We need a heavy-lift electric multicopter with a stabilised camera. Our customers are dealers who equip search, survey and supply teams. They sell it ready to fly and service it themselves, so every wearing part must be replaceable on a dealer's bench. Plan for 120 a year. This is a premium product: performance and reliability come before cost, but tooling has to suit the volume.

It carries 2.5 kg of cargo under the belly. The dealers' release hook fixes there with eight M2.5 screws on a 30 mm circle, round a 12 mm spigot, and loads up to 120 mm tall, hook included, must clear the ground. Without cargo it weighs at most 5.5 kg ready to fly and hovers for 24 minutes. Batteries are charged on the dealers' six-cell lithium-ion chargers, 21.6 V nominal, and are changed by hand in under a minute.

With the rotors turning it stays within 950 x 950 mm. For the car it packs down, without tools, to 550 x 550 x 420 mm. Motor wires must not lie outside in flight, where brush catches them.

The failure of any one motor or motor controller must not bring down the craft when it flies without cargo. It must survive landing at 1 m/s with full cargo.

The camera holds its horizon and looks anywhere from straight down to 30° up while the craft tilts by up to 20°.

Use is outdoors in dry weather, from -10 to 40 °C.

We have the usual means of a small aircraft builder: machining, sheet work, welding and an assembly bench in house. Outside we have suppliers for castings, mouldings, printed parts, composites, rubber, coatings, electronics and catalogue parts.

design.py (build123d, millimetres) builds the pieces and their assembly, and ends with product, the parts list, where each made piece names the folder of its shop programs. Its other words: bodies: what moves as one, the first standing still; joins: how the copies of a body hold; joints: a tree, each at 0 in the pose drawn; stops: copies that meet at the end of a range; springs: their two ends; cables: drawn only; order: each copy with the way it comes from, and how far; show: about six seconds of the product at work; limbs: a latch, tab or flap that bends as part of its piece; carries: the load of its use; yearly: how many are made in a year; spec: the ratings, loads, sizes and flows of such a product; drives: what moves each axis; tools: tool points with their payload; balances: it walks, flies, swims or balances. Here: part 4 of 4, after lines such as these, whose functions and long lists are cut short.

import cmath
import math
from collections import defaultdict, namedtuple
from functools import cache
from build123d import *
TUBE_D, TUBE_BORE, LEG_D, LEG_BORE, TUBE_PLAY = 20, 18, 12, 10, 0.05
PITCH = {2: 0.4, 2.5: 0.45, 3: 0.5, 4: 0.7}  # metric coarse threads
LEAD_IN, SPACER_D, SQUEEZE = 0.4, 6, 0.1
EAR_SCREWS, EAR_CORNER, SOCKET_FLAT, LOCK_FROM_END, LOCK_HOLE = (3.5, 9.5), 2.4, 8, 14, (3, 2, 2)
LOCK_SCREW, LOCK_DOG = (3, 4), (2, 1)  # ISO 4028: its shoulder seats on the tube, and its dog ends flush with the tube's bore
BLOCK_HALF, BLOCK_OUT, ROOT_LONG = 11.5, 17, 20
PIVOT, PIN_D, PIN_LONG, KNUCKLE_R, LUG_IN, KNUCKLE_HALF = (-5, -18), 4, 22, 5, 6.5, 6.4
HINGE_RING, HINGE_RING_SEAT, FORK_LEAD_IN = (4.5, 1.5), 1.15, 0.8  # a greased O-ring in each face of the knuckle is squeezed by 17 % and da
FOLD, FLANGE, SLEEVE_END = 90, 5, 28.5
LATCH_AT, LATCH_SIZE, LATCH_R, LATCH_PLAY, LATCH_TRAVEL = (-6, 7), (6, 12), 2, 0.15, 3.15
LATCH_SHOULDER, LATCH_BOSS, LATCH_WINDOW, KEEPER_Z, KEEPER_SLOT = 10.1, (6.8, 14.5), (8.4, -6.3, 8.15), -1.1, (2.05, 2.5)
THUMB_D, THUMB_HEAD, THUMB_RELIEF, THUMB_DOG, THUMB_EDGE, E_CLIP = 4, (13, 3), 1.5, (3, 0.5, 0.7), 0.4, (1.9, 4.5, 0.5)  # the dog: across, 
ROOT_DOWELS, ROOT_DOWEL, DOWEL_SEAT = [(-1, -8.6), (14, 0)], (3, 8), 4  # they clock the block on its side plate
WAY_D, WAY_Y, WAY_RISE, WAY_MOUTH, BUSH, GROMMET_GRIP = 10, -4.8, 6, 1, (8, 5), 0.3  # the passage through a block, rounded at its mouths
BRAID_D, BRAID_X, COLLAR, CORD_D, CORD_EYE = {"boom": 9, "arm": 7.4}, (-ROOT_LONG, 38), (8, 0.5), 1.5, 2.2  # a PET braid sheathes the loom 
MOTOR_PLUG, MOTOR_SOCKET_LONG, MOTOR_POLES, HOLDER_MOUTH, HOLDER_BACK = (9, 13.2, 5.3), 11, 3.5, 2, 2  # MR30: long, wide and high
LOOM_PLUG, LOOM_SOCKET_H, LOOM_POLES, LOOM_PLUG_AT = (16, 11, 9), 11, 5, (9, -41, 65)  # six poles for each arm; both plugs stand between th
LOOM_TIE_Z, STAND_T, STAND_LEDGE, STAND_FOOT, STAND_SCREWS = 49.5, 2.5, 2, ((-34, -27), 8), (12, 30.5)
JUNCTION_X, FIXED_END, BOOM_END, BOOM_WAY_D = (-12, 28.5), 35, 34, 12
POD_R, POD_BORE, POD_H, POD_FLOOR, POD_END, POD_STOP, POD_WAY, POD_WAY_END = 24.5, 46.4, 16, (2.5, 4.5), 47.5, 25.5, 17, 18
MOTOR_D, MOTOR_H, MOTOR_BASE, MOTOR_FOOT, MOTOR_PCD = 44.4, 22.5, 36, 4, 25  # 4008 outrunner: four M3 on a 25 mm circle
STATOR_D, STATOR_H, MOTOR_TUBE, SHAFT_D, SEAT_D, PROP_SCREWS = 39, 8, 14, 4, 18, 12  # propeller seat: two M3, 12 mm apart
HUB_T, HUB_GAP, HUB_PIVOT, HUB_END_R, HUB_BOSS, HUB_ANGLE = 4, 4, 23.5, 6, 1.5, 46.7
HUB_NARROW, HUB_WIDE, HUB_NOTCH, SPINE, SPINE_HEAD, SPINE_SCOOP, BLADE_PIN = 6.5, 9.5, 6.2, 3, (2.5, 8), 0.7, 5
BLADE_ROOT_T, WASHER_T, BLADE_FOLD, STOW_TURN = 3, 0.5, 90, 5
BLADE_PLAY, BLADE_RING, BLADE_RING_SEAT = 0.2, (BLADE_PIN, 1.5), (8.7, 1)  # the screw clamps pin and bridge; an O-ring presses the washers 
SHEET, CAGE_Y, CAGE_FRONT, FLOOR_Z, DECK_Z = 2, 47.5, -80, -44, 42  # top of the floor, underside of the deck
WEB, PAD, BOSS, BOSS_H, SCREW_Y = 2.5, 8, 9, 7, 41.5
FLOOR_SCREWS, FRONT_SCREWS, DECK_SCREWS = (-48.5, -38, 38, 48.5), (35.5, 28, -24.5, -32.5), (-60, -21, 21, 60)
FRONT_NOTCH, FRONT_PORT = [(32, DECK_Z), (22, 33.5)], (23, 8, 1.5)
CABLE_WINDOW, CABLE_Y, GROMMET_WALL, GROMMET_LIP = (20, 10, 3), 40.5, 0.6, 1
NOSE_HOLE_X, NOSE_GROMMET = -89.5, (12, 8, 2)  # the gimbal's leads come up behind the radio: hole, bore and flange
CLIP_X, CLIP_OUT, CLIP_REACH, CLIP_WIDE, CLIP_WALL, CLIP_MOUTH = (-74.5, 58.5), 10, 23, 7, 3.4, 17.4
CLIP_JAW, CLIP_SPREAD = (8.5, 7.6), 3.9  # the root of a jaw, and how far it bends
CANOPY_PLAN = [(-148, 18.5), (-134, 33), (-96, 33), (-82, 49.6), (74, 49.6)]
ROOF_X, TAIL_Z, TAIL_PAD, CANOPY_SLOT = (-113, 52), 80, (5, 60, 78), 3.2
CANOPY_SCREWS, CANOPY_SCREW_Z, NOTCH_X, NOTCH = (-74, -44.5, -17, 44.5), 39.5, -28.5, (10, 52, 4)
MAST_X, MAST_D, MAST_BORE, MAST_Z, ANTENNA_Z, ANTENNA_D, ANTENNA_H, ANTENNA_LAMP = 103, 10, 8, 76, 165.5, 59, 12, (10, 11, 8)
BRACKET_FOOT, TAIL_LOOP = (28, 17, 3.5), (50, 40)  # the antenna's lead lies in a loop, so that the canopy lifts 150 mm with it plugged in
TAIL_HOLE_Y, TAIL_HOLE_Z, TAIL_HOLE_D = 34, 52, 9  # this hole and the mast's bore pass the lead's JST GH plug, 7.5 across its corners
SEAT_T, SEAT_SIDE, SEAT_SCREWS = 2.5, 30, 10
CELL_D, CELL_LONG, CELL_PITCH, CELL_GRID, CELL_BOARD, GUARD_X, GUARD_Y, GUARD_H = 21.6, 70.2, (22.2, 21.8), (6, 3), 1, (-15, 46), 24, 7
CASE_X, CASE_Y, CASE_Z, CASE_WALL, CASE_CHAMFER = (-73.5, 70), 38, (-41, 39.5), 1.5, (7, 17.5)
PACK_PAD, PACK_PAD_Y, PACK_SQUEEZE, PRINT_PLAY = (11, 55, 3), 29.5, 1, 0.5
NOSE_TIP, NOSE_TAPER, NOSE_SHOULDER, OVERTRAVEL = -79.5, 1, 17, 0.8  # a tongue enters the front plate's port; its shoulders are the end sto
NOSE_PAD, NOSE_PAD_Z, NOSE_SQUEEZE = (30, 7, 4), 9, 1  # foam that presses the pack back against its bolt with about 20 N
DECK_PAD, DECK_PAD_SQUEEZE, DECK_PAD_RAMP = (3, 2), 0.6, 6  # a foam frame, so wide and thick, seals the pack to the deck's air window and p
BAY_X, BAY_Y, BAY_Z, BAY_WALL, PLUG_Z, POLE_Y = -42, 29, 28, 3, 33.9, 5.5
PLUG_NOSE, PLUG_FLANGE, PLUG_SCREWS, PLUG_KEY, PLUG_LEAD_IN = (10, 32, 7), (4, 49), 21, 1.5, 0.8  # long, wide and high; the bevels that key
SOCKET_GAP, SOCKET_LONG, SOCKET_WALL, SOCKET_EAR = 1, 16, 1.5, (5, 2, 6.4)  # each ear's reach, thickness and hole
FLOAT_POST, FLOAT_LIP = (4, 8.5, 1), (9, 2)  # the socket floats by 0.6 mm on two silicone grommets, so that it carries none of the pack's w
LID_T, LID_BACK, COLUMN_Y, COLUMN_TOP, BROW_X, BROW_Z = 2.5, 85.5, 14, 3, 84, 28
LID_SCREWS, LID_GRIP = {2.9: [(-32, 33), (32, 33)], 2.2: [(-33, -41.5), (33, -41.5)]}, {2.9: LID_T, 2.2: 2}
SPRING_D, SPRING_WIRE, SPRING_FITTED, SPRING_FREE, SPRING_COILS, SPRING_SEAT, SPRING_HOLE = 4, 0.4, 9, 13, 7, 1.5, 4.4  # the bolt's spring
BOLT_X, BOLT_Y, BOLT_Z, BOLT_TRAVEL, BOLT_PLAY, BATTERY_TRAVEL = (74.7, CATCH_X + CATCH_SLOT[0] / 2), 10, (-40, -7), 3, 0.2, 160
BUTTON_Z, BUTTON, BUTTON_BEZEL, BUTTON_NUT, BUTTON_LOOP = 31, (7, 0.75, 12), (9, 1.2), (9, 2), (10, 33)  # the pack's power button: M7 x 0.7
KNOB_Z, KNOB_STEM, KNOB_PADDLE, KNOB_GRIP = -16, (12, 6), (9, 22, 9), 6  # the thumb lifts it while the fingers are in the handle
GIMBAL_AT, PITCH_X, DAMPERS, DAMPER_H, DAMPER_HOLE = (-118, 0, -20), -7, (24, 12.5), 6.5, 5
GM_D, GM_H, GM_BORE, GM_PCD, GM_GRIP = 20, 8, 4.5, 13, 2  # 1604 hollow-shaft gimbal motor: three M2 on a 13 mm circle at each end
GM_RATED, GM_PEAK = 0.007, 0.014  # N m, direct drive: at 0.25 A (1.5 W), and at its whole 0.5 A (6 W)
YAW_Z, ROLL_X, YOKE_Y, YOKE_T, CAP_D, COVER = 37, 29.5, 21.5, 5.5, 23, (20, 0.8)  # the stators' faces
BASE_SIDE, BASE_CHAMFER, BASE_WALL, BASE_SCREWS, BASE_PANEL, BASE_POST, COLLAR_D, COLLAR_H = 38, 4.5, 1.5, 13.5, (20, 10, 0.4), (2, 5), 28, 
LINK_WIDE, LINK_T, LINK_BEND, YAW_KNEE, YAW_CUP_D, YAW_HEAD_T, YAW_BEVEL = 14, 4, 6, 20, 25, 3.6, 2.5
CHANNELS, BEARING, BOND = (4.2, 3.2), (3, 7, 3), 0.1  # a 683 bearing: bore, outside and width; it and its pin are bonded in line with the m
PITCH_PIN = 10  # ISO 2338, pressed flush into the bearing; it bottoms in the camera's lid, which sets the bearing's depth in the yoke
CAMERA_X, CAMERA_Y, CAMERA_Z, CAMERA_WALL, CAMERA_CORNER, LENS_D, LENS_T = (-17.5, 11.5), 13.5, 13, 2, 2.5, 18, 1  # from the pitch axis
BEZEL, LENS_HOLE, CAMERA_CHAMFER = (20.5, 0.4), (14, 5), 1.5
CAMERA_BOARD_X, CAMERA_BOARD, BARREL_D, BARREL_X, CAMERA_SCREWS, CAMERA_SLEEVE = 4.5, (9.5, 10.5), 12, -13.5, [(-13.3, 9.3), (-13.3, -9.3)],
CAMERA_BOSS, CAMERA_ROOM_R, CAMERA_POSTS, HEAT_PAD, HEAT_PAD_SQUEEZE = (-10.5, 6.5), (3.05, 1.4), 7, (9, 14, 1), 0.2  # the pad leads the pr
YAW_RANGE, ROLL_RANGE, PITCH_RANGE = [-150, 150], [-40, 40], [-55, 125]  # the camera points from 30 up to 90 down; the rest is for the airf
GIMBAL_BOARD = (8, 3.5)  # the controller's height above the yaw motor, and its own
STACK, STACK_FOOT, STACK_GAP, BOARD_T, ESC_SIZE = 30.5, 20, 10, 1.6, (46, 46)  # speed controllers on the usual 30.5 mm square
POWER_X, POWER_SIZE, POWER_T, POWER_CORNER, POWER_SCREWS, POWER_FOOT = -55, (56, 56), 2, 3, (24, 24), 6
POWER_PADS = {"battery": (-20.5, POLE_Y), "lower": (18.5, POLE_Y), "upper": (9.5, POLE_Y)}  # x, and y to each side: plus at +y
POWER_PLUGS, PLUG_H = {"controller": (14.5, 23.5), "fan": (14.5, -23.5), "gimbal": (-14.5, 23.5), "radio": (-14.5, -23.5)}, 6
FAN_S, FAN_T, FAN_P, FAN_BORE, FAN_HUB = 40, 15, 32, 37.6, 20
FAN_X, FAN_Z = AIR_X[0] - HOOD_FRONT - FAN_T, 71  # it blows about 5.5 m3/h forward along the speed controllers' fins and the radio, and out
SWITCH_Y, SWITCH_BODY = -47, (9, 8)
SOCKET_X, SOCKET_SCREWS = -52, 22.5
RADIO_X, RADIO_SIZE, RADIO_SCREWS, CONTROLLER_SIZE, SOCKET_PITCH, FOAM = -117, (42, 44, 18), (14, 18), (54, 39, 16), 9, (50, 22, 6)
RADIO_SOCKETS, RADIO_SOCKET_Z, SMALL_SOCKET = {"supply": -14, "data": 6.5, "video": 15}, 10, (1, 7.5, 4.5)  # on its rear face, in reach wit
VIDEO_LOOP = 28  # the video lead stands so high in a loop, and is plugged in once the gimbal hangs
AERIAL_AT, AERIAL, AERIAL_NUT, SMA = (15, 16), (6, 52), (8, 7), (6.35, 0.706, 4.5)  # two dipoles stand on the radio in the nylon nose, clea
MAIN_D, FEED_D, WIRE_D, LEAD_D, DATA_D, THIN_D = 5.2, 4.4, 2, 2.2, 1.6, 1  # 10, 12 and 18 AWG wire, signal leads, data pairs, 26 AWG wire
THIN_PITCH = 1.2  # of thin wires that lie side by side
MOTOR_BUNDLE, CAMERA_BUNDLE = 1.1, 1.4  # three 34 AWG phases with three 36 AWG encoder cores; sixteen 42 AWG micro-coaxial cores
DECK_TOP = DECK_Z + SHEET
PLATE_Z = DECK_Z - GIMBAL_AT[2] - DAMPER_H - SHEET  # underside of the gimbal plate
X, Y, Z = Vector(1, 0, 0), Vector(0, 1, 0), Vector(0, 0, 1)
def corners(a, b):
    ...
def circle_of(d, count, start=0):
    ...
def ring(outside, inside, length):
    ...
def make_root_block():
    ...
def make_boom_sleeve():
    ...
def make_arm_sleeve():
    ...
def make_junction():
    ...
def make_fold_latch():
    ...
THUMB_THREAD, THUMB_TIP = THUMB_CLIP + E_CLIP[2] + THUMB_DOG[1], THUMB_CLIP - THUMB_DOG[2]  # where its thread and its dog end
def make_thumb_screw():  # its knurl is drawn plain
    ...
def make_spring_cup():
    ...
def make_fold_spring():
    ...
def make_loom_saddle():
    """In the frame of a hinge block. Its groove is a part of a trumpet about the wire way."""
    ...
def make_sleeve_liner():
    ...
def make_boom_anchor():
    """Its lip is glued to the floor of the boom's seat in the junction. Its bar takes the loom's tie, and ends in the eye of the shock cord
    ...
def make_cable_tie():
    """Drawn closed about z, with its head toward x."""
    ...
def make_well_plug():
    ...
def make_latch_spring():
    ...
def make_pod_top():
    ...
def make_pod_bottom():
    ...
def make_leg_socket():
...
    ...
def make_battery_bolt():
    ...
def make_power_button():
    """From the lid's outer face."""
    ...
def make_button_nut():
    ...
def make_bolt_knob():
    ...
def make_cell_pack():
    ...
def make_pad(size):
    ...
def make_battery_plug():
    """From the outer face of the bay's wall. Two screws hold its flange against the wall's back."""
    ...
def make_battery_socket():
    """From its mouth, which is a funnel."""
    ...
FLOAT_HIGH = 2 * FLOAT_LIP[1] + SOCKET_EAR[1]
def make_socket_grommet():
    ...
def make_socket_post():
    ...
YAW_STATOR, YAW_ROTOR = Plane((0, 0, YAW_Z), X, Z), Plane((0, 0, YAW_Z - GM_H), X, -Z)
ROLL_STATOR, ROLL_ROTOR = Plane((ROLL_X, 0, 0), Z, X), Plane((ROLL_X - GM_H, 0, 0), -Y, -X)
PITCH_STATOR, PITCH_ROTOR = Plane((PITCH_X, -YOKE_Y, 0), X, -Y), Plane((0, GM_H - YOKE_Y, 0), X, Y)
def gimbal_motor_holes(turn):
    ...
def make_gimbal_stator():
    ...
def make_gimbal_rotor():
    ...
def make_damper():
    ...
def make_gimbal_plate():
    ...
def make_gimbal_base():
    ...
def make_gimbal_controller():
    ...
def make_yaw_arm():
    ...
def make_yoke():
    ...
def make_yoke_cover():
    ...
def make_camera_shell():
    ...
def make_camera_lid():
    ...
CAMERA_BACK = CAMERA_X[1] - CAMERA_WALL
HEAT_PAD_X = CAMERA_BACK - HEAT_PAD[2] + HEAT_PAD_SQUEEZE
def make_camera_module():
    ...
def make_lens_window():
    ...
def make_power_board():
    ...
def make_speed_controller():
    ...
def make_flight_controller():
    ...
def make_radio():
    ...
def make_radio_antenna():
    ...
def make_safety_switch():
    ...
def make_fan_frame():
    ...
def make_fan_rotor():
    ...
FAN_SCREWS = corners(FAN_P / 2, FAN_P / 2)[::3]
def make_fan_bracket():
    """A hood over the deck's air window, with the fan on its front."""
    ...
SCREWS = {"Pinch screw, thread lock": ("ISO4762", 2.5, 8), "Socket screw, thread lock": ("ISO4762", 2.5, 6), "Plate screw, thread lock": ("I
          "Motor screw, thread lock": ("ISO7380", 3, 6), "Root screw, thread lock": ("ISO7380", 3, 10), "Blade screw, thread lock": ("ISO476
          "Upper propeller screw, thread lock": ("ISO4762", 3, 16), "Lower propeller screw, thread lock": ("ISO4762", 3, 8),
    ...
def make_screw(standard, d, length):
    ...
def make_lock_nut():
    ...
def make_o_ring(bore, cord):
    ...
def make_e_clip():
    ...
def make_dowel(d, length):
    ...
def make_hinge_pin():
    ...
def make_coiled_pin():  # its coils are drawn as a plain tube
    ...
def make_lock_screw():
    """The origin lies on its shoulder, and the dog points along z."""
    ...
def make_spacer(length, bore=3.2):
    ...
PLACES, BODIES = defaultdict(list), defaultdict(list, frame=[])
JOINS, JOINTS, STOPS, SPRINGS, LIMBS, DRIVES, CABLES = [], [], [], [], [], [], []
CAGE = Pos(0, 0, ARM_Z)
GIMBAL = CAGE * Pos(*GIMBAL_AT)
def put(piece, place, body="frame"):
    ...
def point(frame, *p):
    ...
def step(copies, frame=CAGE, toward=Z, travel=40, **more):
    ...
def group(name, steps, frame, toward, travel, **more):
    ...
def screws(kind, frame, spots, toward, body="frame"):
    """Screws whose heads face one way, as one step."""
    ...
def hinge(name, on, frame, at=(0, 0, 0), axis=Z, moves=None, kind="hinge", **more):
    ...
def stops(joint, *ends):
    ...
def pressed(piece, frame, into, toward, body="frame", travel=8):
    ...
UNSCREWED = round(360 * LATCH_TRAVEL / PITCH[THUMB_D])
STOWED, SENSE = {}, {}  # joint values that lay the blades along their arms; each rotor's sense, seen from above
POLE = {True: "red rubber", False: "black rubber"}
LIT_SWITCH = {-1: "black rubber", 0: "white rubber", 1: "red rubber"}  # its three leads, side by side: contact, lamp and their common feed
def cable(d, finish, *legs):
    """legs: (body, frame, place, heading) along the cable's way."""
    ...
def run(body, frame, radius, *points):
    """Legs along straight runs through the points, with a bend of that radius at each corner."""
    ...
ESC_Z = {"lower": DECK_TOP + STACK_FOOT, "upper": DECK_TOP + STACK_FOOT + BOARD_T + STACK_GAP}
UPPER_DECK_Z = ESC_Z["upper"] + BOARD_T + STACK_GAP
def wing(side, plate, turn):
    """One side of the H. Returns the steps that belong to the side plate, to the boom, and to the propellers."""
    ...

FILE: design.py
def gimbal():
    camera, yaw, roll, pitch = GIMBAL * Pos(PITCH_X, 0, 0), "gimbal yaw", "gimbal roll", "gimbal pitch"
    motors, fix = {}, {}
    for name, on, stator, rotor, span in ((yaw, "frame", GIMBAL * YAW_STATOR.location, GIMBAL * YAW_ROTOR.location, YAW_RANGE),
                                          (roll, yaw, GIMBAL * ROLL_STATOR.location, GIMBAL * ROLL_ROTOR.location, ROLL_RANGE),
                                          (pitch, roll, GIMBAL * PITCH_STATOR.location, camera * PITCH_ROTOR.location, PITCH_RANGE)):
        motors[name] = [put("Gimbal motor stator", stator, on), put("Gimbal motor rotor", rotor * Rot(180, 0, 0), name)]
        fix[name] = [screws("Gimbal motor screw, thread lock", f, [(*p, GM_GRIP) for p in gimbal_motor_holes(0)], Z, b) for f, b in ((stator, on), (rotor, name))]
        hinge(name, on, stator, range=span)
        DRIVES.append({"joint": name, "by": motors[name], "rated": GM_RATED, "peak": GM_PEAK, "speed": 90})
    shell, lid, module = (put(piece, camera, pitch) for piece in ("Camera shell", "Camera lid", "Camera module"))
    window = put("Lens window", camera * Pos(CAMERA_X[0] + BEZEL[1], 0, 0) * Rot(0, 90, 0), pitch)
    pad = put("Thermal pad", camera * Plane((HEAT_PAD_X, 0, 0), Y, X).location, pitch)
    yoke, arm, base = put("Yoke", GIMBAL, roll), put("Yaw arm", GIMBAL, yaw), put("Gimbal base", GIMBAL)
    idler = camera * Plane((0, YOKE_Y, 0), z_dir=Y).location
    rings, pin = [put("Pitch bearing outer", idler, roll), put("Pitch bearing inner", idler, pitch)], put("Pitch pin", idler * Pos(0, 0, BEARING[2] - PITCH_PIN), pitch)
    covers = [put("Yoke cover", camera * Plane((0, s * (YOKE_Y + YOKE_T - COVER[1]), 0), z_dir=s * Y).location, roll) for s in (-1, 1)]
    board, plate = put("Gimbal controller", GIMBAL * Pos(0, 0, YAW_Z + GIMBAL_BOARD[0])), put("Gimbal plate", GIMBAL * Pos(0, 0, PLATE_Z))
    dampers = [put("Damper", GIMBAL * Pos(x, y, PLATE_Z)) for x, y in corners(*DAMPERS)]
    JOINS.extend([[window, shell, "glue"], [pad, module, "glue"], [rings[0], yoke, "glue"], [pin, lid, "glue"], [pin, rings[1], "press"],
                  [board, base, "glue"], *[[cover, yoke, "glue"] for cover in covers],  # on adhesive film, so that they can be prised off
                  *[[damper, sheet, "snap"] for damper in dampers for sheet in (plate, "Deck-1")]])
    head = [step(shell), pressed("Camera grommet", camera * Plane((0, -CAMERA_Y, 0), z_dir=Y).location, shell, -Z, pitch), step(window, toward=-X, travel=5), step(motors[pitch], toward=-Y, travel=12), fix[pitch][1],
            *group("camera module", [step(module), step(pad, toward=X, travel=5)], CAGE, Y, 25),
            screws("Camera screw, thread lock", camera, [(CAMERA_X[1], y, 0) for y in (-CAMERA_POSTS, CAMERA_POSTS)], X, pitch),
            step(lid, toward=Y, travel=8), screws("Camera screw, thread lock", camera, [(x, CAMERA_Y, z) for x, z in CAMERA_SCREWS], Y, pitch)]
    pivot = [step(rings), step(pin, toward=-Y, travel=5)]  # pressed on the bench, with the inner ring on the anvil, so that no force passes the balls
    fork = [step(yoke), step(motors[roll], toward=X, travel=10), fix[roll][1], *group("camera", head, CAGE, -X, 40), fix[pitch][0],
            *group("pitch pivot", pivot, CAGE, Y, 14), step(covers[0], toward=-Y, travel=5), step(covers[1], toward=Y, travel=5)]
    steps = [step(arm), step(motors[yaw], travel=12), fix[yaw][1], step(base, travel=12), fix[yaw][0], *group("yoke", fork, CAGE, -Z, 40), fix[roll][0],
             step(board, travel=15), step(plate, travel=5), screws("Small tapping screw", GIMBAL, [(x, y, PLATE_Z + SHEET) for x, y in corners(BASE_SCREWS, BASE_SCREWS)], Z),
             step(dampers, travel=15)]
    return group("gimbal", steps, CAGE, -Z, 20)


def battery():
    body, bolt_name = "battery", "battery bolt"
    case, pack, lid = put("Battery case", CAGE, body), put("Cell pack", CAGE * Pos(*PACK_AT), body), put("Battery lid", CAGE, body)
    plug, bolt = put("Battery plug", CAGE * Pos(BAY_X, 0, PLUG_Z), body), put("Battery bolt", CAGE, bolt_name)
    seat = (sum(BOLT_X) / 2, 0, BOLT_Z[1] - SPRING_SEAT)
    spring, knob = put("Latch spring", CAGE * Pos(*seat), body), put("Bolt knob", CAGE * Pos(BOLT_X[1], 0, KNOB_Z), bolt_name)
    pads = [put("Pack pad", CAGE * Plane((CASE_X[1], y, PACK_AT[2] + PACK_HIGH / 2), Y, -X).location, body) for y in (-PACK_PAD_Y, PACK_PAD_Y)]
    buffers = [put("Nose pad", CAGE * Plane((NOSE_SEAT, 0, FRONT_PORT[2] + z), Y, -X).location, body) for z in (-NOSE_PAD_Z, NOSE_PAD_Z)]
    JOINS.extend([*[[pad, lid, "glue"] for pad in pads], *[[pad, case, "glue"] for pad in buffers]])
    SPRINGS.append({"copy": spring, "from": [bolt_name, point(CAGE, *seat)], "to": [body, point(CAGE, *seat[:2], seat[2] + SPRING_FITTED)]})
    hinge(body, "frame", CAGE, axis=X, kind="slide", range=[-OVERTRAVEL, BATTERY_TRAVEL], comes_out=True, after={bolt_name: BOLT_TRAVEL}, holds_by=[bolt, "Floor-1"])
    hinge(bolt_name, body, CAGE, seat, kind="slide", range=[0, BOLT_TRAVEL])
    stops(body, (-OVERTRAVEL, case, "Front plate-1"))
    stops(bolt_name, (0, knob, lid), (BOLT_TRAVEL, knob, lid))
    for y in (-POLE_Y, POLE_Y):
        cable(MAIN_D, POLE[y > 0], (body, CAGE, (PACK_AT[0] + GUARD_X[0], y, PACK_AT[2] + PACK_HIGH + 4.5), -X), (body, CAGE, (BAY_X + BAY_WALL + PLUG_FLANGE[0], y, PLUG_Z), -X))
    for s, colour in LIT_SWITCH.items():
        (x, y), back, side = BUTTON_LOOP, CASE_X[1] + LID_T - BUTTON[2], GUARD_Y + 3.2
        way_round = [(back, 0), (back - 4, 0), (back - 4, y + 1), (x, y + 1), (x, side), (GUARD_X[1] - 5, side), (GUARD_X[1] - 5, GUARD_Y)]
        cable(THIN_D, colour, *run(body, CAGE, 3.05 * THIN_D, *[(*p, BUTTON_Z + (s - 1) * THIN_PITCH) for p in way_round]))
    face = CAGE * Plane((CASE_X[1], 0, BUTTON_Z), Y, -X).location
    button, nut = put("Power button", face * Pos(0, 0, -LID_T) * Rot(180, 0, 0), body), put("Button nut", face, body)
    cover = [step(lid), step(button, toward=X, travel=15), step(nut, toward=-X, travel=12), step(pads, toward=-X, travel=5), step(spring, toward=-Z, travel=50), step(bolt, toward=-Z, travel=40),
             step(knob, toward=X, travel=12), screws("Long tapping screw", CAGE, [(BOLT_X[1] + KNOB_GRIP, 0, KNOB_Z)], X, bolt_name)]
    box = [step(case), step([pack, plug], toward=X, travel=140),
           screws("Plate screw, thread lock", CAGE, [(BAY_X, y, PLUG_Z) for y in (-PLUG_SCREWS, PLUG_SCREWS)], -X, body), step(buffers, toward=-X, travel=10)]
    # the lid may as well be screwed on at the bench: the bolt's nose then rides over the floor's edge, as at each change of battery
    return [*group("battery case", box, CAGE, X, BATTERY_TRAVEL), {"group": "battery lid", "steps": cover}, {"put": ["@battery lid"], "path": [[0, 0, SHEET], [30, 0, 0]]},
            *[screws(kind, CAGE, [(CASE_X[1] + LID_GRIP[d], y, z) for y, z in LID_SCREWS[d]], X, body) for d, kind in ((2.9, "Tapping screw"), (2.2, "Small tapping screw"))]]


def deck():
    under = lambda kind, spots: screws(kind, CAGE, [(*p, DECK_Z) for p in spots], -Z)
    on = lambda piece, spots, z: step([put(piece, CAGE * Pos(*p, z)) for p in spots], travel=15)
    power_z, foam_z = DECK_TOP + POWER_FOOT, UPPER_DECK_Z + SHEET
    socket = put("Battery socket", CAGE * Pos(BAY_X - SOCKET_GAP, 0, PLUG_Z))
    grommets, posts = ([put(piece, CAGE * Pos(SOCKET_X, y, DECK_Z - FLOAT_HIGH)) for y in (-SOCKET_SCREWS, SOCKET_SCREWS)] for piece in ("Socket grommet", "Socket post"))
    pad, nose = put("Deck pad", CAGE * Pos(0, 0, DECK_Z - DECK_PAD[1])), put("Nose grommet", CAGE * Pos(NOSE_HOLE_X, 0, DECK_TOP))
    fan = CAGE * Plane((FAN_X, 0, FAN_Z), Y, X).location
    blower = [step(put("Fan bracket", CAGE)), step([put("Fan frame", fan), put("Fan rotor", fan, "fan")], fan, -Z, 12), screws("Fan screw", fan, [(*p, 0) for p in FAN_SCREWS], -Z)]
    hinge("fan", "frame", fan)  # it runs whenever the pack is switched on
    JOINS.extend([[pad, "Deck-1", "glue"], [nose, "Deck-1", "snap"], *[[grommet, socket, "snap"] for grommet in grommets]])
    steps = [on("Deck", [(0, 0)], DECK_Z), *[pressed("Deck grommet", CAGE * Pos(0, 0, DECK_TOP) * window, "Deck-1", Z) for window in CABLE_WINDOWS],
             *group("socket", [step(socket), step(grommets, travel=10), step(posts, toward=-Z, travel=10)], CAGE, -Z, 10), step(pad, toward=-Z, travel=5), step(nose, travel=8),
             screws("Plate screw, thread lock", CAGE, [(SOCKET_X, y, DECK_TOP) for y in (-SOCKET_SCREWS, SOCKET_SCREWS)], Z),
             on("Board spacer", POWER_HOLES, DECK_TOP), on("Power board", [(POWER_X, 0)], power_z), under("Board screw", POWER_HOLES),
             on("Lock nut", POWER_HOLES, power_z + POWER_T), *group("fan and hood", blower, CAGE, Z, 15),
             step([put("Loom stand", CAGE * Rot(0, 0, turn)) for turn in (0, 180)], travel=15), under("Small tapping screw", [*FAN_FEET, *corners(*STAND_SCREWS)]),
             on("Board spacer", RADIO_HOLES, DECK_TOP), on("Radio", [(RADIO_X, 0)], power_z), under("Radio screw, thread lock", RADIO_HOLES),
             on("Radio antenna", [(RADIO_X + AERIAL_AT[0], y) for y in (-AERIAL_AT[1], AERIAL_AT[1])], power_z + RADIO_SIZE[2]),
             on("Stack post", STACK_HOLES, DECK_TOP), under("Motor screw, thread lock", STACK_HOLES)]
    for z in ESC_Z.values():
        steps += [on("Speed controller", [(0, 0)], z), on("Stack spacer", STACK_HOLES, z + BOARD_T)]
    steps += [on("Upper deck", [(0, 0)], UPPER_DECK_Z), screws("Stack screw, thread lock", CAGE, [(*p, foam_z) for p in STACK_HOLES], Z),
              on("Foam pad", [(0, 0)], foam_z), on("Flight controller", [(0, 0)], foam_z + FOAM[2]), on("Safety switch", [(NOTCH_X, SWITCH_Y)], DECK_TOP)]
    JOINS.extend([["Foam pad-1", "Upper deck-1", "glue"], ["Flight controller-1", "Foam pad-1", "glue"], ["Safety switch-1", "Deck-1", "glue"]])  # double-sided tape
    return [*group("deck", steps, CAGE, Z, 30), screws("Plate screw, thread lock", CAGE, [(x, y, DECK_TOP) for x in DECK_SCREWS for y in (-SCREW_Y, SCREW_Y)], Z)]


def canopy():
    top, wall = CAGE * Pos(MAST_X, 0, ANTENNA_Z), CANOPY_PLAN[-1]
    bracket, mast, seat = put("Mast bracket", CAGE), put("Mast", CAGE * Pos(MAST_X, 0, MAST_Z) * Rot(0, -90, 0)), put("Antenna seat", top)
    antenna = [put("Antenna", top), put("Antenna lamp", top), put("Antenna lamp", top * Rot(0, 0, 180))]
    JOINS.extend([[mast, bracket, "glue"], [mast, seat, "glue"]])
    head = [step(seat), step(antenna, travel=10), screws("Antenna screw, nylon patch", top, [(x, y, -SEAT_T) for x, y in ANTENNA_HOLES], -Z)]
    steps = [step(put("Canopy", CAGE)), step(bracket, toward=X, travel=10),
             screws("Long tapping screw", CAGE, [(wall[0] - TAIL_PAD[0], y, z) for y, z in BRACKET_HOLES], -X),
             step(mast, travel=20), *group("antenna", head, CAGE, Z, 15),
             pressed("Tail grommet", CAGE * Plane((wall[0] + GROMMET_LIP, TAIL_HOLE_Y, TAIL_HOLE_Z), z_dir=-X).location, "Canopy-1", -Z)]
    return [*group("canopy", steps, CAGE, Z, 100),
            *[screws("Canopy screw, thread lock", CAGE, [(x, s * wall[1], CANOPY_SCREW_Z) for x in CANOPY_SCREWS], s * Y) for s in (-1, 1)]]

def harness():
    """The leads under the canopy, and those through the gimbal's hollow shafts."""
    lead = lambda d, finish, *points: cable(d, finish, *run("frame", CAGE, 3.05 * d, *points))
    top, socket_z, face = DECK_TOP + POWER_FOOT + POWER_T, UPPER_DECK_Z + SHEET + FOAM[2] + CONTROLLER_SIZE[2] / 2, CONTROLLER_SIZE[0] / 2 - 1
    socket_back = BAY_X - SOCKET_GAP - SOCKET_LONG
    for s in (-1, 1):
        x, y = POWER_X + POWER_PADS["battery"][0], s * POLE_Y
        lead(MAIN_D, POLE[s > 0], (socket_back, y, PLUG_Z), (x, y, PLUG_Z), (x, y, top - POWER_T))
        for level, z in ESC_Z.items():
            x, z = POWER_X + POWER_PADS[level][0], z + BOARD_T + FEED_D / 2
            lead(FEED_D, POLE[s > 0], (x, y, top), (x, y, z), (4 - ESC_SIZE[0] / 2, y, z))
    plug = {name: Vector(POWER_X + x, y, top + PLUG_H) for name, (x, y) in POWER_PLUGS.items()}
    grey, radio, roof = "dark grey rubber", RADIO_X + RADIO_SIZE[0] / 2, GIMBAL_AT[2] + YAW_Z + GIMBAL_BOARD[0] + GIMBAL_BOARD[1]
    near, far, under, behind = SOCKET_PITCH / 2, 1.5 * SOCKET_PITCH, DECK_TOP + POWER_FOOT / 2, face + 7
    port = {name: Vector(radio - SMALL_SOCKET[0], y, DECK_TOP + POWER_FOOT + RADIO_SOCKET_Z) for name, y in RADIO_SOCKETS.items()}
    rise, bow = NOSE_HOLE_X + 1, DECK_Z - 4
    to_gimbal = lambda y: [(rise, y, bow), (GIMBAL_AT[0], y, bow), (GIMBAL_AT[0], y, roof)]  # these leads lie in a bow over the gimbal's plate, so that the dampers work
    lead(LEAD_D, grey, plug["controller"], plug["controller"] + Z * 15, (plug["controller"].X, far, socket_z - 15), (plug["controller"].X, far, socket_z), (-face, far, socket_z))
    lead(LEAD_D, grey, plug["radio"], plug["radio"] + Z * 7, (radio + 18, plug["radio"].Y, plug["radio"].Z + 7), port["supply"] + X * 7, port["supply"])
    lead(LEAD_D, grey, port["data"], port["data"] + X * 16, (radio + 40, near, socket_z), (-face, near, socket_z))
    lead(LEAD_D, grey, port["video"], port["video"] + X * 12, port["video"] + (12, 0, VIDEO_LOOP), (rise, 2, port["video"].Z + VIDEO_LOOP), *to_gimbal(2))
    x = POWER_X + POWER_PADS["battery"][0] + 1
    lead(DATA_D, grey, (socket_back, 0, PLUG_Z), (x, 0, PLUG_Z), (x, 0, under), (radio + 10, -8, under), (radio + 10, -8, top + 15), (radio + 40, -far, socket_z), (-face, -far, socket_z))
    lead(DATA_D, grey, (-face, -near, socket_z), (radio + 36, -near, socket_z), (rise, 0, top + 22), *to_gimbal(0))
    for s, colour in LIT_SWITCH.items():
        x, y, z = NOTCH_X + s * THIN_PITCH, SWITCH_Y + SWITCH_BODY[0], socket_z - s * THIN_PITCH
        lead(THIN_D, colour, (x, y, DECK_TOP + 4), (x, y + 4, DECK_TOP + 4), (x, y + 4, z - 10), (x + 10, y + 10, z), (behind, y + 10, z), (behind, -far, z), (face, -far, z))
    for s in (-1, 1):
        start, z = plug["fan"] + X * s, plug["fan"].Z + 3.8 - 0.6 * s
        lead(THIN_D, POLE[s < 0], start, (start.X, start.Y, z), (FAN_X + 2, start.Y, z), (FAN_X + 2, -FAN_S / 2, z))
    for z, s in zip(ESC_Z.values(), (-1, 1)):
        z += BOARD_T + 1.75
        lead(LEAD_D, grey, (ESC_SIZE[0] / 2, s * near, z), (behind, s * near, z), (behind, s * near, socket_z), (face, s * near, socket_z))
    x, y = TAIL_LOOP
    lead(LEAD_D, grey, (face, far, socket_z), (behind + 4, far, socket_z), (x, y, socket_z - 8), (x, y, TAIL_HOLE_Z + 4), (x + 15, TAIL_HOLE_Y, TAIL_HOLE_Z),
         (CANOPY_PLAN[-1][0] + 10, TAIL_HOLE_Y, TAIL_HOLE_Z), (MAST_X, 0, TAIL_HOLE_Z), (MAST_X, 0, ANTENNA_Z))
    for s in (-1, 1):  # the gimbal's supply passes ahead of the board's tall capacitors
        start, y, ahead = plug["gimbal"] + X * s, s * 0.55 - 1.95, POWER_X + POWER_PADS["battery"][0] + 1
        lead(THIN_D, POLE[s < 0], start, start + Z * (6 + 0.6 * s), (ahead, y, start.Z + 6 + 0.6 * s), (rise, y, start.Z + 6 + 0.6 * s), *to_gimbal(y))

    board, top, knee, back, inner = YAW_Z + GIMBAL_BOARD[0], YAW_Z - GM_H - 1.5, YAW_KNEE - 0.6, ROLL_X + 3.1, ROLL_X - GM_H - 2.2
    cable(MOTOR_BUNDLE, grey, *run("frame", GIMBAL, 0, (-3.4, 0, board), (-3.4, 0, YAW_Z)))
    for goal, d, side, z in (("roll", MOTOR_BUNDLE, -1, 4), ("camera", CAMERA_BUNDLE, 0, -0.55), ("pitch", MOTOR_BUNDLE, 1, 0.75)):
        y, bend = side * (MOTOR_BUNDLE + CAMERA_BUNDLE) / 2, 3.05 * d
        legs = [("frame", GIMBAL, (0, y, board), -Z), ("frame", GIMBAL, (0, y, YAW_Z + GM_GRIP), -Z),
                *run("gimbal yaw", GIMBAL, bend, (0, y, top + bend + 0.5), (0, y, top), (knee, y, top), (back, y, top - back + knee), (back, y, z), (ROLL_X - 1.5 * (goal != "roll"), y, z))]
        if goal != "roll":
            end = [(PITCH_X + 4, -YOKE_Y - d / 2, z)] if goal == "pitch" else [(PITCH_X, -YOKE_Y - 1.8, z), (PITCH_X, 3 - YOKE_Y, z)]
            legs += run("gimbal roll", GIMBAL, bend, (inner + bend + 0.5, y, z), (inner, y, z), (inner, -14.5, z), (8.5, -YOKE_Y - 1.8, z), *end)
        if goal == "camera":
            legs += run("gimbal pitch", GIMBAL * Pos(PITCH_X, 0, 0), bend, (0, -CAMERA_Y, z), (0, -8, z), (CAMERA_BOARD_X, -8, z))
        cable(d, grey, *legs)


harness()
LEFT, RIGHT = wing("left", put("Left side plate", CAGE), 0), wing("right", put("Right side plate", CAGE), 180)
ORDER = [step(put("Floor", CAGE * Pos(0, 0, FLOOR_Z - SHEET))), *group("left side", LEFT[0], CAGE, Z, 20), *group("right side", RIGHT[0], CAGE, Z, 100),
         screws("Plate screw, thread lock", CAGE, [(x, y, FLOOR_Z - SHEET) for x in FLOOR_SCREWS for y in (-SCREW_Y, SCREW_Y)], -Z),
         step(put("Front plate", CAGE * Plane.YZ.offset(CAGE_FRONT).location), toward=-X, travel=10),
         screws("Plate screw, thread lock", CAGE, [(CAGE_FRONT, y, z) for y in (-SCREW_Y, SCREW_Y) for z in FRONT_SCREWS], -X),
         *deck(), *LEFT[1], *RIGHT[1], *gimbal(), *canopy(), *LEFT[2], *RIGHT[2], *battery()]


def copies(piece, shape=None):
    shape = shape or make_screw(*SCREWS[piece])
    return [place * shape for place in PLACES[piece]]


if __name__ == "__main__":
    sleeve_lock, pod_lock = SLEEVE_END - FLANGE - LOCK_FROM_END, POD_END - POD_STOP - LOCK_FROM_END
    assembly = Compound(children=[
        *copies("Floor", make_floor()),  # Floor
        *copies("Left side plate", make_left_side_plate()),  # Left side plate
        *copies("Right side plate", make_right_side_plate()),  # Right side plate
        *copies("Front plate", make_front_plate()),  # Front plate
        *copies("Deck", make_deck()),  # Deck
        *copies("Upper deck", make_upper_deck()),  # Upper deck
        *copies("Canopy", make_canopy()),  # Canopy
        *copies("Root block", make_root_block()),  # Root block
        *copies("Boom sleeve", make_boom_sleeve()),  # Boom sleeve
        *copies("Arm sleeve", make_arm_sleeve()),  # Arm sleeve
        *copies("Junction", make_junction()),  # Junction
        *copies("Fold latch", make_fold_latch()),  # Fold latch
        *copies("Latch spring", make_latch_spring()),  # Latch spring
        *copies("Hinge pin", make_hinge_pin()),  # Hinge pin
        *copies("Coiled pin", make_coiled_pin()),  # Coiled pin
        *copies("Hinge O-ring", make_o_ring(*HINGE_RING)),  # Hinge O-ring
        *copies("Thumb screw", make_thumb_screw()),  # Thumb screw
        *copies("E-clip", make_e_clip()),  # E-clip
        *copies("Spring cup", make_spring_cup()),  # Spring cup
        *copies("Fold spring", make_fold_spring()),  # Fold spring
        *copies("Loom saddle", make_loom_saddle()),  # Loom saddle
        *copies("Sleeve liner", make_sleeve_liner()),  # Sleeve liner
        *copies("Tube lock screw, thread lock", make_lock_screw()),  # Tube lock screw, thread lock
        *copies("Root dowel", make_dowel(*ROOT_DOWEL)),  # Root dowel
        *copies("Plug holder", make_plug_holder()),  # Plug holder
        *copies("Motor socket", make_motor_connector(MOTOR_SOCKET_LONG)),  # Motor socket
        *copies("Motor plug", make_motor_connector(MOTOR_PLUG[0])),  # Motor plug
        *copies("Wire cover", make_wire_cover()),  # Wire cover
        *copies("Wire grommet", ring(WAY_D + GROMMET_GRIP, *BUSH)),  # Wire grommet
        *copies("Boom anchor", make_boom_anchor()),  # Boom anchor
        *copies("Cable tie", make_cable_tie()),  # Cable tie
        *copies("Well plug", make_well_plug()),  # Well plug
        *copies("Boom collar", ring(BRAID_D["boom"] + 2 * COLLAR[1], BRAID_D["boom"], COLLAR[0])),  # Boom collar
        *copies("Arm collar", ring(BRAID_D["arm"] + 2 * COLLAR[1], BRAID_D["arm"], COLLAR[0])),  # Arm collar
        *copies("Loom stand", make_loom_stand()),  # Loom stand
        *copies("Loom plug", make_loom_connector(LOOM_PLUG[2])),  # Loom plug
        *copies("Loom socket", make_loom_connector(LOOM_SOCKET_H)),  # Loom socket
        *copies("Nose grommet", make_nose_grommet()),  # Nose grommet
        *copies("Deck grommet", make_deck_grommet()),  # Deck grommet
        *copies("Boom", make_tube(BOOM_LONG, (sleeve_lock, BOOM_SPAN - BOOM_END + BLOCK_HALF + LOCK_FROM_END))),  # Boom
        *copies("Fixed arm", make_tube(FIXED_ARM_LONG, (FIXED_END + JUNCTION_X[0] - LOCK_FROM_END, FIXED_ARM_LONG - pod_lock), notched=True)),  # Fixed arm
        *copies("Folding arm", make_tube(FOLDING_ARM_LONG, (sleeve_lock, FOLDING_ARM_LONG - pod_lock), notched=True)),  # Folding arm
        *copies("Pod top", make_pod_top()),  # Pod top
        *copies("Pod bottom", make_pod_bottom()),  # Pod bottom
        *copies("Motor base", make_motor_base()),  # Motor base
        *copies("Motor windings", make_motor_windings()),  # Motor windings
        *copies("Motor bell", make_motor_bell()),  # Motor bell
        *copies("Hub base", make_hub_base()),  # Hub base
        *copies("Hub bridge", make_hub_bridge()),  # Hub bridge
        *copies("Lower blade CCW", make_lower_blade_ccw()),  # Lower blade CCW
        *copies("Lower blade CW", make_lower_blade_cw()),  # Lower blade CW
        *copies("Upper blade CCW", make_upper_blade_ccw()),  # Upper blade CCW
        *copies("Upper blade CW", make_upper_blade_cw()),  # Upper blade CW
        *copies("Blade washer", ring(10, BLADE_PIN + 0.3, WASHER_T)),  # Blade washer
        *copies("Blade O-ring", make_o_ring(*BLADE_RING)),  # Blade O-ring
        *copies("Propeller spacer", make_spacer(HUB_T + HUB_GAP)),  # Propeller spacer
        *copies("Leg socket", make_leg_socket()),  # Leg socket
        *copies("Leg", make_tube(LEG_LONG, (), LEG_D, LEG_BORE)),  # Leg
        *copies("Skid tee", make_skid_tee()),  # Skid tee
        *copies("Skid", make_tube(SKID_LONG, (), LEG_D, LEG_BORE)),  # Skid
        *copies("Foot", make_foot()),  # Foot
        *copies("Clip base", make_clip_base()),  # Clip base
        *copies("Clip", make_clip()),  # Clip
        *copies("Friction washer", ring(CLIP_WIDE, 3.2, WASHER_T + SQUEEZE)),  # Friction washer
        *copies("Lock nut", make_lock_nut()),  # Lock nut
        *copies("Battery case", make_battery_case()),  # Battery case
        *copies("Battery lid", make_battery_lid()),  # Battery lid
        *copies("Battery bolt", make_battery_bolt()),  # Battery bolt
        *copies("Bolt knob", make_bolt_knob()),  # Bolt knob
        *copies("Power button", make_power_button()),  # Power button
        *copies("Button nut", make_button_nut()),  # Button nut
        *copies("Cell pack", make_cell_pack()),  # Cell pack
        *copies("Pack pad", make_pad(PACK_PAD)),  # Pack pad
        *copies("Nose pad", make_pad(NOSE_PAD)),  # Nose pad
        *copies("Deck pad", make_deck_pad()),  # Deck pad
        *copies("Socket grommet", make_socket_grommet()),  # Socket grommet
        *copies("Socket post", make_socket_post()),  # Socket post
        *copies("Battery plug", make_battery_plug()),  # Battery plug
        *copies("Battery socket", make_battery_socket()),  # Battery socket
        *copies("Damper", make_damper()),  # Damper
        *copies("Gimbal plate", make_gimbal_plate()),  # Gimbal plate
        *copies("Gimbal base", make_gimbal_base()),  # Gimbal base
        *copies("Gimbal controller", make_gimbal_controller()),  # Gimbal controller
        *copies("Gimbal motor stator", make_gimbal_stator()),  # Gimbal motor stator
        *copies("Gimbal motor rotor", make_gimbal_rotor()),  # Gimbal motor rotor
        *copies("Yaw arm", make_yaw_arm()),  # Yaw arm
        *copies("Yoke", make_yoke()),  # Yoke
        *copies("Yoke cover", make_yoke_cover()),  # Yoke cover
        *copies("Pitch bearing outer", ring(BEARING[1], 4.5, BEARING[2])),  # Pitch bearing outer
        *copies("Pitch bearing inner", ring(4.3, BEARING[0], BEARING[2])),  # Pitch bearing inner
        *copies("Pitch pin", make_dowel(BEARING[0], PITCH_PIN)),  # Pitch pin
        *copies("Camera shell", make_camera_shell()),  # Camera shell
        *copies("Camera lid", make_camera_lid()),  # Camera lid
        *copies("Camera module", make_camera_module()),  # Camera module
        *copies("Thermal pad", make_pad(HEAT_PAD)),  # Thermal pad
        *copies("Camera grommet", ring(GM_BORE + GROMMET_GRIP, GM_BORE - 2 * GROMMET_WALL, CAMERA_WALL)),  # Camera grommet
        *copies("Lens window", make_lens_window()),  # Lens window
        *copies("Mast bracket", make_mast_bracket()),  # Mast bracket
        *copies("Mast", make_tube(ANTENNA_Z - SEAT_T - MAST_Z, (), MAST_D, MAST_BORE)),  # Mast
        *copies("Tail grommet", make_tail_grommet()),  # Tail grommet
        *copies("Antenna seat", make_antenna_seat()),  # Antenna seat
        *copies("Antenna", make_antenna()),  # Antenna
        *copies("Antenna lamp", make_antenna_lamp()),  # Antenna lamp
        *copies("Power board", make_power_board()),  # Power board
        *copies("Speed controller", make_speed_controller()),  # Speed controller
        *copies("Flight controller", make_flight_controller()),  # Flight controller
        *copies("Foam pad", make_foam_pad()),  # Foam pad
        *copies("Radio", make_radio()),  # Radio
        *copies("Radio antenna", make_radio_antenna()),  # Radio antenna
        *copies("Safety switch", make_safety_switch()),  # Safety switch
        *copies("Fan bracket", make_fan_bracket()),  # Fan bracket
        *copies("Fan frame", make_fan_frame()),  # Fan frame
        *copies("Fan rotor", make_fan_rotor()),  # Fan rotor
        *copies("Board spacer", make_spacer(POWER_FOOT)),  # Board spacer
        *copies("Stack post", make_spacer(STACK_FOOT, 3)),  # Stack post
        *copies("Stack spacer", make_spacer(STACK_GAP)),  # Stack spacer
        *copies("Pinch screw, thread lock"),  # Pinch screw, thread lock
        *copies("Socket screw, thread lock"),  # Socket screw, thread lock
        *copies("Plate screw, thread lock"),  # Plate screw, thread lock
        *copies("Motor screw, thread lock"),  # Motor screw, thread lock
        *copies("Root screw, thread lock"),  # Root screw, thread lock
        *copies("Blade screw, thread lock"),  # Blade screw, thread lock
        *copies("Upper propeller screw, thread lock"),  # Upper propeller screw, thread lock
        *copies("Lower propeller screw, thread lock"),  # Lower propeller screw, thread lock
        *copies("Antenna screw, nylon patch"),  # Antenna screw, nylon patch
        *copies("Latch keeper screw, thread lock"),  # Latch keeper screw, thread lock
        *copies("Canopy screw, thread lock"),  # Canopy screw, thread lock
        *copies("Stack screw, thread lock"),  # Stack screw, thread lock
        *copies("Board screw"),  # Board screw
        *copies("Clip pivot screw"),  # Clip pivot screw
        *copies("Gimbal motor screw, thread lock"),  # Gimbal motor screw, thread lock
        *copies("Camera screw, thread lock"),  # Camera screw, thread lock
        *copies("Small tapping screw"),  # Small tapping screw
        *copies("Tapping screw"),  # Tapping screw
        *copies("Long tapping screw"),  # Long tapping screw
        *copies("Fan screw"),  # Fan screw
        *copies("Radio screw, thread lock"),  # Radio screw, thread lock
    ])


def made(material, finish, *names, **more):
    return {name: {"folder": name.lower().replace(" ", "_"), "material": material, "finish": finish, **more} for name in names}


def bought(name, material, finish, grams, **more):
    return {"bought": name, "material": material, "finish": finish, "grams": round(grams, 2), **more}


def tapped(d, spots, z0, z1):
    return [{"male": False, "d": d, "pitch": PITCH[d], "from": [*p, z0], "to": [*p, z1]} for p in spots]


def sma(male, at, more=0):
    return {"male": male, "d": SMA[0], "pitch": SMA[1], "from": list(at), "to": [*at[:2], at[2] + SMA[2] + more]}


def carbon(d, bore, length):
    return bought(f"carbon fibre tube {d} x {bore}, cut to {length:g}", "carbon fibre", "black plastic", 0.00155 * math.pi / 4 * (d * d - bore * bore) * length)


MOTOR = "brushless outrunner motor 4008, 380 KV, 22 V 20 A, shaft 4"
GIMBAL_MOTOR = "brushless gimbal motor 1604 with magnetic encoder, hollow shaft, 12 V 0.5 A"
ANTENNA = "GNSS antenna with compass and lamps, CAN, 5 V 0.2 A"
FAN = "axial fan 40 x 40 x 15, 24 V 0.08 A, 21 m3/h, 190 Pa"
PACK = ("lithium-ion battery pack 6S3P of tabless 21700 cells (4.5 Ah, 60 A, 8 milliohm), 21.6 V 13.5 Ah, 180 A, with protection and management board "
        "(MOSFET main switch with precharge, under-voltage and over-temperature cut-off, thermistor, SMBus) and keyed blade plug")
MOTOR_CONNECTOR = "keyed three-pole motor connector MR30, plug and socket, 15 A, 30 A peak"
LOOM_CONNECTOR = "keyed six-pole connector with latch and removable crimp contacts, 5 mm pitch, plug and socket, 20 A"
PIECES = {
    **made("aluminium 6061-T6", "#d9d9d9 paint", "Floor"), **made("aluminium 6061-T6", "aluminium", "Front plate", "Upper deck"),
    **made("aluminium 6061-T6", "#d6d0b8 paint", "Left side plate", "Right side plate"),
    **made("aluminium 6061-T6", "dark grey anodised", "Deck", "Gimbal plate", "Yoke cover"),
    **made("aluminium 7075-T6", "aluminium", "Root block", "Arm sleeve", "Junction"),
    **made("titanium 6Al-4V", "dark grey anodised", "Boom sleeve"),  # its hook takes the landing
    **made("aluminium 7075-T6", "black anodised", "Fold latch", threads=tapped(THUMB_D, [(0, 0)], LATCH_BOSS[1], LATCH_WINDOW[2])),
    **made("stainless steel 303", "stainless steel", "Thumb screw", threads=[{"male": True, "d": THUMB_D, "pitch": PITCH[THUMB_D], "from": [0, 0, THUMB_THREAD], "to": [0, 0, -THUMB_RELIEF]}]),
    **made("aluminium 6061-T6", "black anodised", "Spring cup", "Yaw arm"), **made("acetal (POM)", "black plastic", "Sleeve liner"),
    **made("aluminium 6061-T6", "aluminium", "Pod top", "Pod bottom", "Leg socket", "Skid tee"), **made("aluminium 7075-T6", "red anodised", "Hub base", "Hub bridge"),
    **made("stainless steel 304", "stainless steel", "Latch spring", "Fold spring"),
    **made("PA6-GF30", "black plastic", "Lower blade CCW", "Lower blade CW", "Upper blade CCW", "Upper blade CW"),
    **made("rubber EPDM", "#d8d8d0 rubber", "Foot"), **made("foam", "black foam", "Foam pad", "Deck pad"), **made("FR4", "green plastic", "Power board"),
    **made("PA12", "#22307a paint", "Canopy"), **made("PA12", "#c8101c plastic", "Battery case", "Battery lid"), **made("PA12", "#b4b4d2 plastic", "Battery bolt"),
    **made("PA12", "black plastic", "Clip base", "Clip", "Gimbal base", "Yoke", "Mast bracket", "Fan bracket", "Plug holder", "Bolt knob", "Loom saddle", "Boom anchor", "Loom stand"),
    **made("aluminium 6061-T6", "#9a9a9a anodised", "Camera shell"), **made("PA12", "#9a9a9a plastic", "Camera lid"), **made("PA12", "dark grey plastic", "Antenna seat"),
    **{name: {"bought": f"{standard} {'' if standard == 'TAPPING' else 'M'}{d}x{length}", "finish": "stainless steel" if name.startswith("Blade") else "blackened steel"}
       for name, (standard, d, length) in SCREWS.items()},
    "Hinge pin": bought(f"hardened hinge pin {PIN_D} h8 x {PIN_LONG}, knurled at one end", "stainless steel 420", "blackened steel", 2.15),
    "Coiled pin": bought(f"coiled spring pin, heavy duty, ISO 8748 {PIN_D} x {PIN_LONG}", "stainless steel 420", "blackened steel", 1.6),
    "Hinge O-ring": {"bought": "ORING {:g}x{:g}".format(*HINGE_RING)}, "Blade O-ring": {"bought": "ORING {:g}x{:g}".format(*BLADE_RING)},
    "E-clip": {"bought": f"DIN6799 {E_CLIP[0]}", "finish": "stainless steel"}, "Pitch pin": {"bought": f"ISO2338 {BEARING[0]}x{PITCH_PIN}"},
    "Lock nut": {"bought": "ISO10511 M3", "finish": "blackened steel"},
    "Tube lock screw, thread lock": bought("set screw with dog point ISO 4028 M3 x 4", "stainless steel 304", "blackened steel", 0.15,
                                           threads=[{"male": True, "d": 3, "pitch": PITCH[3], "from": [0, 0, LOCK_DOG[1] - LOCK_SCREW[1]], "to": [0, 0, 0]}]),
    "Root dowel": {"bought": "ISO2338 3x8"},
    "Motor socket": bought(MOTOR_CONNECTOR, "nylon and brass", "yellow plastic", 1.1), "Motor plug": bought(MOTOR_CONNECTOR, "nylon and brass", "yellow plastic", 1),
    "Wire cover": bought("self-adhesive polyester strip 18 x 0.5, cut to 40", "PET", "black plastic", 0.5),
    "Friction washer": bought("rubber washer EPDM 3.2 x 7 x 0.6", "rubber EPDM", "black rubber", 0.02),
    "Wire grommet": bought("rubber sleeve grommet for a 10 mm hole, bore 8, 5 long", "rubber EPDM", "black rubber", 0.2),
    "Loom plug": bought(LOOM_CONNECTOR, "nylon and brass", "black plastic", 2.8), "Loom socket": bought(LOOM_CONNECTOR, "nylon and brass", "black plastic", 3.2),
    "Cable tie": bought("cable tie 2.5 x 100, nylon, 80 N", "pa66", "black plastic", 0.2, flexible=True),
    "Boom collar": bought("adhesive-lined heat-shrink sleeve 12 / 4, cut to 8", "polyolefin", "black rubber", 0.15),
    "Arm collar": bought("adhesive-lined heat-shrink sleeve 9 / 3, cut to 8", "polyolefin", "black rubber", 0.1),
    "Well plug": bought("rubber blanking plug for a 15 mm hole, head 18, 4 deep", "rubber EPDM", "black rubber", 0.6),
    "Nose grommet": bought("rubber grommet for a 12 mm hole, 12 x 8, 2 mm panel", "rubber", "black rubber", 0.95),
    "Tail grommet": bought("split rubber grommet for a 9 mm hole, 2 mm panel, 2.2 mm cable", "rubber EPDM", "black rubber", 0.25),
    "Camera grommet": bought("rubber sleeve grommet for a 4.5 mm hole, bore 3.3, 2 long", "rubber EPDM", "black rubber", 0.02),
    "Deck grommet": bought("oval rubber grommet for a 20 x 10 hole, 2 mm panel", "rubber EPDM", "black rubber", 0.2),
    "Pitch bearing outer": {"bought": "BEARING 683"}, "Pitch bearing inner": {"bought": "BEARING 683"},
    "Boom": carbon(TUBE_D, TUBE_BORE, BOOM_LONG), "Fixed arm": carbon(TUBE_D, TUBE_BORE, FIXED_ARM_LONG), "Folding arm": carbon(TUBE_D, TUBE_BORE, FOLDING_ARM_LONG),
    "Leg": carbon(LEG_D, LEG_BORE, LEG_LONG), "Skid": carbon(LEG_D, LEG_BORE, SKID_LONG), "Mast": carbon(MAST_D, MAST_BORE, ANTENNA_Z - SEAT_T - MAST_Z),
    "Motor base": bought(MOTOR, "aluminium 7075", "black anodised", 18, threads=tapped(3, circle_of(MOTOR_PCD, 4, 45), 0, MOTOR_FOOT)),
    "Motor windings": bought(MOTOR, "copper on silicon steel", "dark grey paint", 46),
    "Motor bell": bought(MOTOR, "aluminium and steel", "dark grey anodised", 44, threads=tapped(3, circle_of(PROP_SCREWS, 2, 90), MOTOR_H, MOTOR_H - 4.5)),
    "Blade washer": bought("ptfe washer M5, 5.3 x 10 x 0.5", "ptfe", "grey plastic", 0.06),
    "Propeller spacer": bought("aluminium round spacer M3 x 8, plain, outside 6", "aluminium", "red anodised", 0.44),
    "Board spacer": bought("aluminium round spacer M3 x 6, plain, outside 6", "aluminium", "plain aluminium", 0.33),
    "Stack spacer": bought("aluminium round spacer M3 x 10, plain, outside 6", "aluminium", "plain aluminium", 0.55),
    "Stack post": bought("aluminium round spacer M3 x 20, threaded, outside 6", "aluminium", "plain aluminium", 1.2, threads=tapped(3, [(0, 0)], 0, STACK_FOOT)),
    "Cell pack": bought(PACK, "steel cells", "#3c6e9f plastic", 1380),
    "Pack pad": bought("self-adhesive EVA foam strip 11 x 3, cut to 55", "foam", "black foam", 0.15),
    "Nose pad": bought("self-adhesive urethane foam strip 7 x 4, cut to 30", "foam", "black foam", 0.2),
    "Power button": bought("sealed momentary push button with lamp, M7 x 0.75, 24 V 0.1 A", "stainless steel 304", "stainless steel", 2.5,
                           threads=[{"male": True, "d": BUTTON[0], "pitch": BUTTON[1], "from": [0, 0, -BUTTON[2]], "to": [0, 0, 0]}]),
    "Button nut": bought("panel nut M7 x 0.75, 9 across flats", "stainless steel 304", "stainless steel", 0.5,
                         threads=[{"male": False, "d": BUTTON[0], "pitch": BUTTON[1], "from": [0, 0, 0], "to": [0, 0, BUTTON_NUT[1]]}]),
    "Battery plug": bought(PACK, "nylon and brass", "black plastic", 12,
                           threads=[{"male": False, "d": 2.5, "pitch": PITCH[2.5], "from": [BAY_WALL, y, 0], "to": [BAY_WALL + PLUG_FLANGE[0], y, 0]} for y in (-PLUG_SCREWS, PLUG_SCREWS)]),
    "Battery socket": bought("keyed blind-mate battery socket, float mount, eleven blades at 2.8 mm pitch: 4 x 40 A a pole, two for data and a short interlock", "nylon and brass", "black plastic", 12),
    "Socket grommet": bought("silicone mounting grommet for a 6.4 mm hole, 2 mm panel, bore 4", "silicone", "black rubber", 0.3),
    "Socket post": bought("flanged threaded bush M2.5, 4 x 6", "stainless steel 303", "stainless steel", 0.8, threads=tapped(2.5, [(0, 0)], FLOAT_HIGH, -FLOAT_POST[2])),
    "Damper": bought("silicone gimbal damper ball 10 x 6.5", "silicone", "#d0d0d0 rubber", 0.7),
    "Gimbal controller": bought("three-axis gimbal controller board with camera feed and serial command input, 12 V 2 A", "FR4", "green plastic", 5),
    "Gimbal motor stator": bought(GIMBAL_MOTOR, "aluminium and steel", "black anodised", 6.5, threads=tapped(2, gimbal_motor_holes(0), 0, -2.7)),
    "Gimbal motor rotor": bought(GIMBAL_MOTOR, "aluminium and steel", "dark grey anodised", 5, threads=tapped(2, gimbal_motor_holes(0), 0, 2.6)),
    "Camera module": bought("4K camera module with lens and inertial sensor, 12 V 0.3 A", "FR4 and glass", "black plastic", 12,
                            threads=[{"male": False, "d": 2, "pitch": PITCH[2], "from": [CAMERA_BACK, y, 0], "to": [CAMERA_BOARD_X, y, 0]} for y in (-CAMERA_POSTS, CAMERA_POSTS)]),
    "Thermal pad": bought("self-adhesive thermal gap pad 9 x 14 x 1, 6 W/m K", "silicone", "grey rubber", 0.4),
    "Lens window": bought("coated glass window 18 x 1", "glass", "clear", 0.7),
    "Antenna": bought(ANTENNA, "ABS", "#2a2a2a plastic", 46, threads=tapped(2.5, ANTENNA_HOLES, 0, 5)), "Antenna lamp": bought(ANTENNA, "PC", "#10c050 plastic", 1),
    "Speed controller": bought("four-in-one brushless speed controller (ESC), 6S, 4 x 45 A, conformally coated, with current sensor and limiter set to 74 A", "FR4 and aluminium", "black plastic", 26),
    "Flight controller": bought("flight controller with gyroscopes, accelerometers and barometer, 8 motor outputs, 5 V 1 A", "ABS", "dark grey plastic", 42),

    "Radio": bought("radio air unit for control, telemetry and video, 2.4 GHz, two SMA sockets, 12 to 30 V, 10 W", "aluminium", "black anodised", 60,
                    threads=[*tapped(3, corners(*RADIO_SCREWS), 0, 6), *[sma(True, (AERIAL_AT[0], y, RADIO_SIZE[2])) for y in (-AERIAL_AT[1], AERIAL_AT[1])]]),
    "Radio antenna": bought("sleeve dipole antenna 2.4 GHz, SMA plug", "TPE on brass", "black plastic", 4, threads=[sma(False, (0, 0, 0), 1)]),
    "Safety switch": bought("arming push switch with lamp, 3.3 V", "ABS", "black plastic", 2),
    "Fan frame": bought(FAN, "pbt, glass-filled", "black plastic", 17), "Fan rotor": bought(FAN, "pbt, glass-filled", "dark grey plastic", 11),
}


def spin(turns):
    return {name: 360 * turns * sense for name, sense in SENSE.items()}


def both(what, value):
    return {f"{side} {joint}": value for side in ("left", "right") for joint in what}


AT_REST = {name: value for corner in STOWED.values() for name, value in corner.items()}
SHOW = [{"move": {**spin(2), "gimbal pitch": 80}, "seconds": 1, "steady": True},
        {"move": {**spin(4), "gimbal yaw": 70, "gimbal roll": 25, "gimbal pitch": 30}, "seconds": 1, "steady": True},
        {"move": {**spin(6), "gimbal yaw": -80, "gimbal roll": -20}, "seconds": 1, "steady": True},
        {"move": {**spin(8), "gimbal yaw": 0, "gimbal roll": 0, "gimbal pitch": 0}, "seconds": 1, "steady": True},
        {"move": {**{name: value + spin(8).get(name, 0) for name, value in AT_REST.items()}, **both(["clip"], 90),
                  **both(["clip first jaw", "clip second jaw"], CLIP_SPREAD)}, "seconds": 0.8},
        {"move": both(["boom lock", "arm lock"], UNSCREWED), "seconds": 0.4}, {"move": both(["boom latch", "arm latch"], LATCH_TRAVEL), "seconds": 0.2},
        {"move": both(["boom fold"], FOLD), "seconds": 1}, {"move": both(["arm fold"], FOLD), "seconds": 1}]

product = {
    "name": "Heavy-lift coaxial multicopter",
    "yearly": 120,
    "pieces": PIECES,
    "bodies": dict(BODIES),
    "joins": JOINS,
    "joints": JOINTS,
    "stops": STOPS,
    "springs": SPRINGS,
    "limbs": LIMBS,
    "drives": DRIVES,
    "tools": [{"on": "Floor-1", "at": point(CAGE, 0, 0, FLOOR_Z - SHEET), "payload_kg": 2.5}],  # cargo is bolted to the ring of holes in the floor
    "balances": True,
    # Lift: 150 N at 6,800 rpm, at the speed controllers' current limit; it hovers at 3,800 rpm, and with 2.5 kg of cargo at 4,700.
    # Rails: the pack gives 21.6 V: 26 A in hover, 50 A with cargo, and 8 x 18.5 + 2 = 150 A at peak torque, of the 180 A that its cells and the 160 A
    #   that its plug bear.
    # Main switch: the pack's blades are dead until the button on its lid is held for two seconds, with the interlock blade home. Its board then charges
    #   the capacitors through 22 ohms (1.2 A, 0.3 s) and closes its MOSFETs. It opens them at the button, at the interlock, on a short circuit, after ten idle
    #   minutes, under 3.0 V a cell and over 70 C. While the craft is armed, only interlock, short circuit and 2.5 V a cell cut off; the rest calls for a landing.
    #   The power board feeds each speed controller with 74 A at most, where that limits itself. Each small branch has a fuse of its own: 5 V for the
    #   flight controller (1.2 of 2 A), 12 V for the gimbal (1.8 of 2.5 A), and the pack's voltage for the radio (0.6 A) and for the fan (0.08 A).
    #   Each outlet has a plug of its own kind, and its name on the board, so that no lead fits another's voltage.
    # Rotors: the upper speed controller drives the four upper motors and the lower one the four lower, 18.5 A each at peak torque, by three
    #   18 AWG wires a motor through side plate, boom and arm to a keyed MR30 plug in the arm's mouth. They commutate from back EMF, and have no
    #   brake or encoder. Each arm has a loom of its own, with sockets at one end and crimp contacts at the other. These sit in a keyed
    #   six-pole plug on the deck, whose socket has soldered pigtails to the controllers. Ties on the deck and at the junction take the pull.
    # Flight controller: 5 V and the pack's voltage by one lead from the power board; one signal lead to each speed controller, which also brings
    #   back its current; a CAN lead with 5 V up the mast to the antenna; data leads to the radio, the battery's socket and the gimbal controller.
    #   It is set to put level before height, and to land by itself when either speed controller's current drops out.
    # Radio: two dipoles on its SMA sockets; a video lead from its rear face to the gimbal controller.
    # Gimbal: its controller drives the three motors and reads their encoders by one bundle each, and feeds the camera by a fourth, through the hollow shafts.
    # The safety switch and the pack's button each have three leads: a common feed, the contact and the lamp.
    # The small leads end in keyed plugs, which aren't drawn; the heavy ones are soldered
    # Stop: the safety switch on the flight controller's arming input, the radio's kill command, the pack's main switch, and the battery plug.
    "cables": CABLES,
    "order": ORDER,
    "show": SHOW,
    "carries": [{"on": ["Floor-1"], "newtons": 25}],
    "spec": {"grams": 4700, "volts": 21.6, "watts": 560, "run_hours": 0.4, "rpm": 4000, "use": "outdoor"},
}
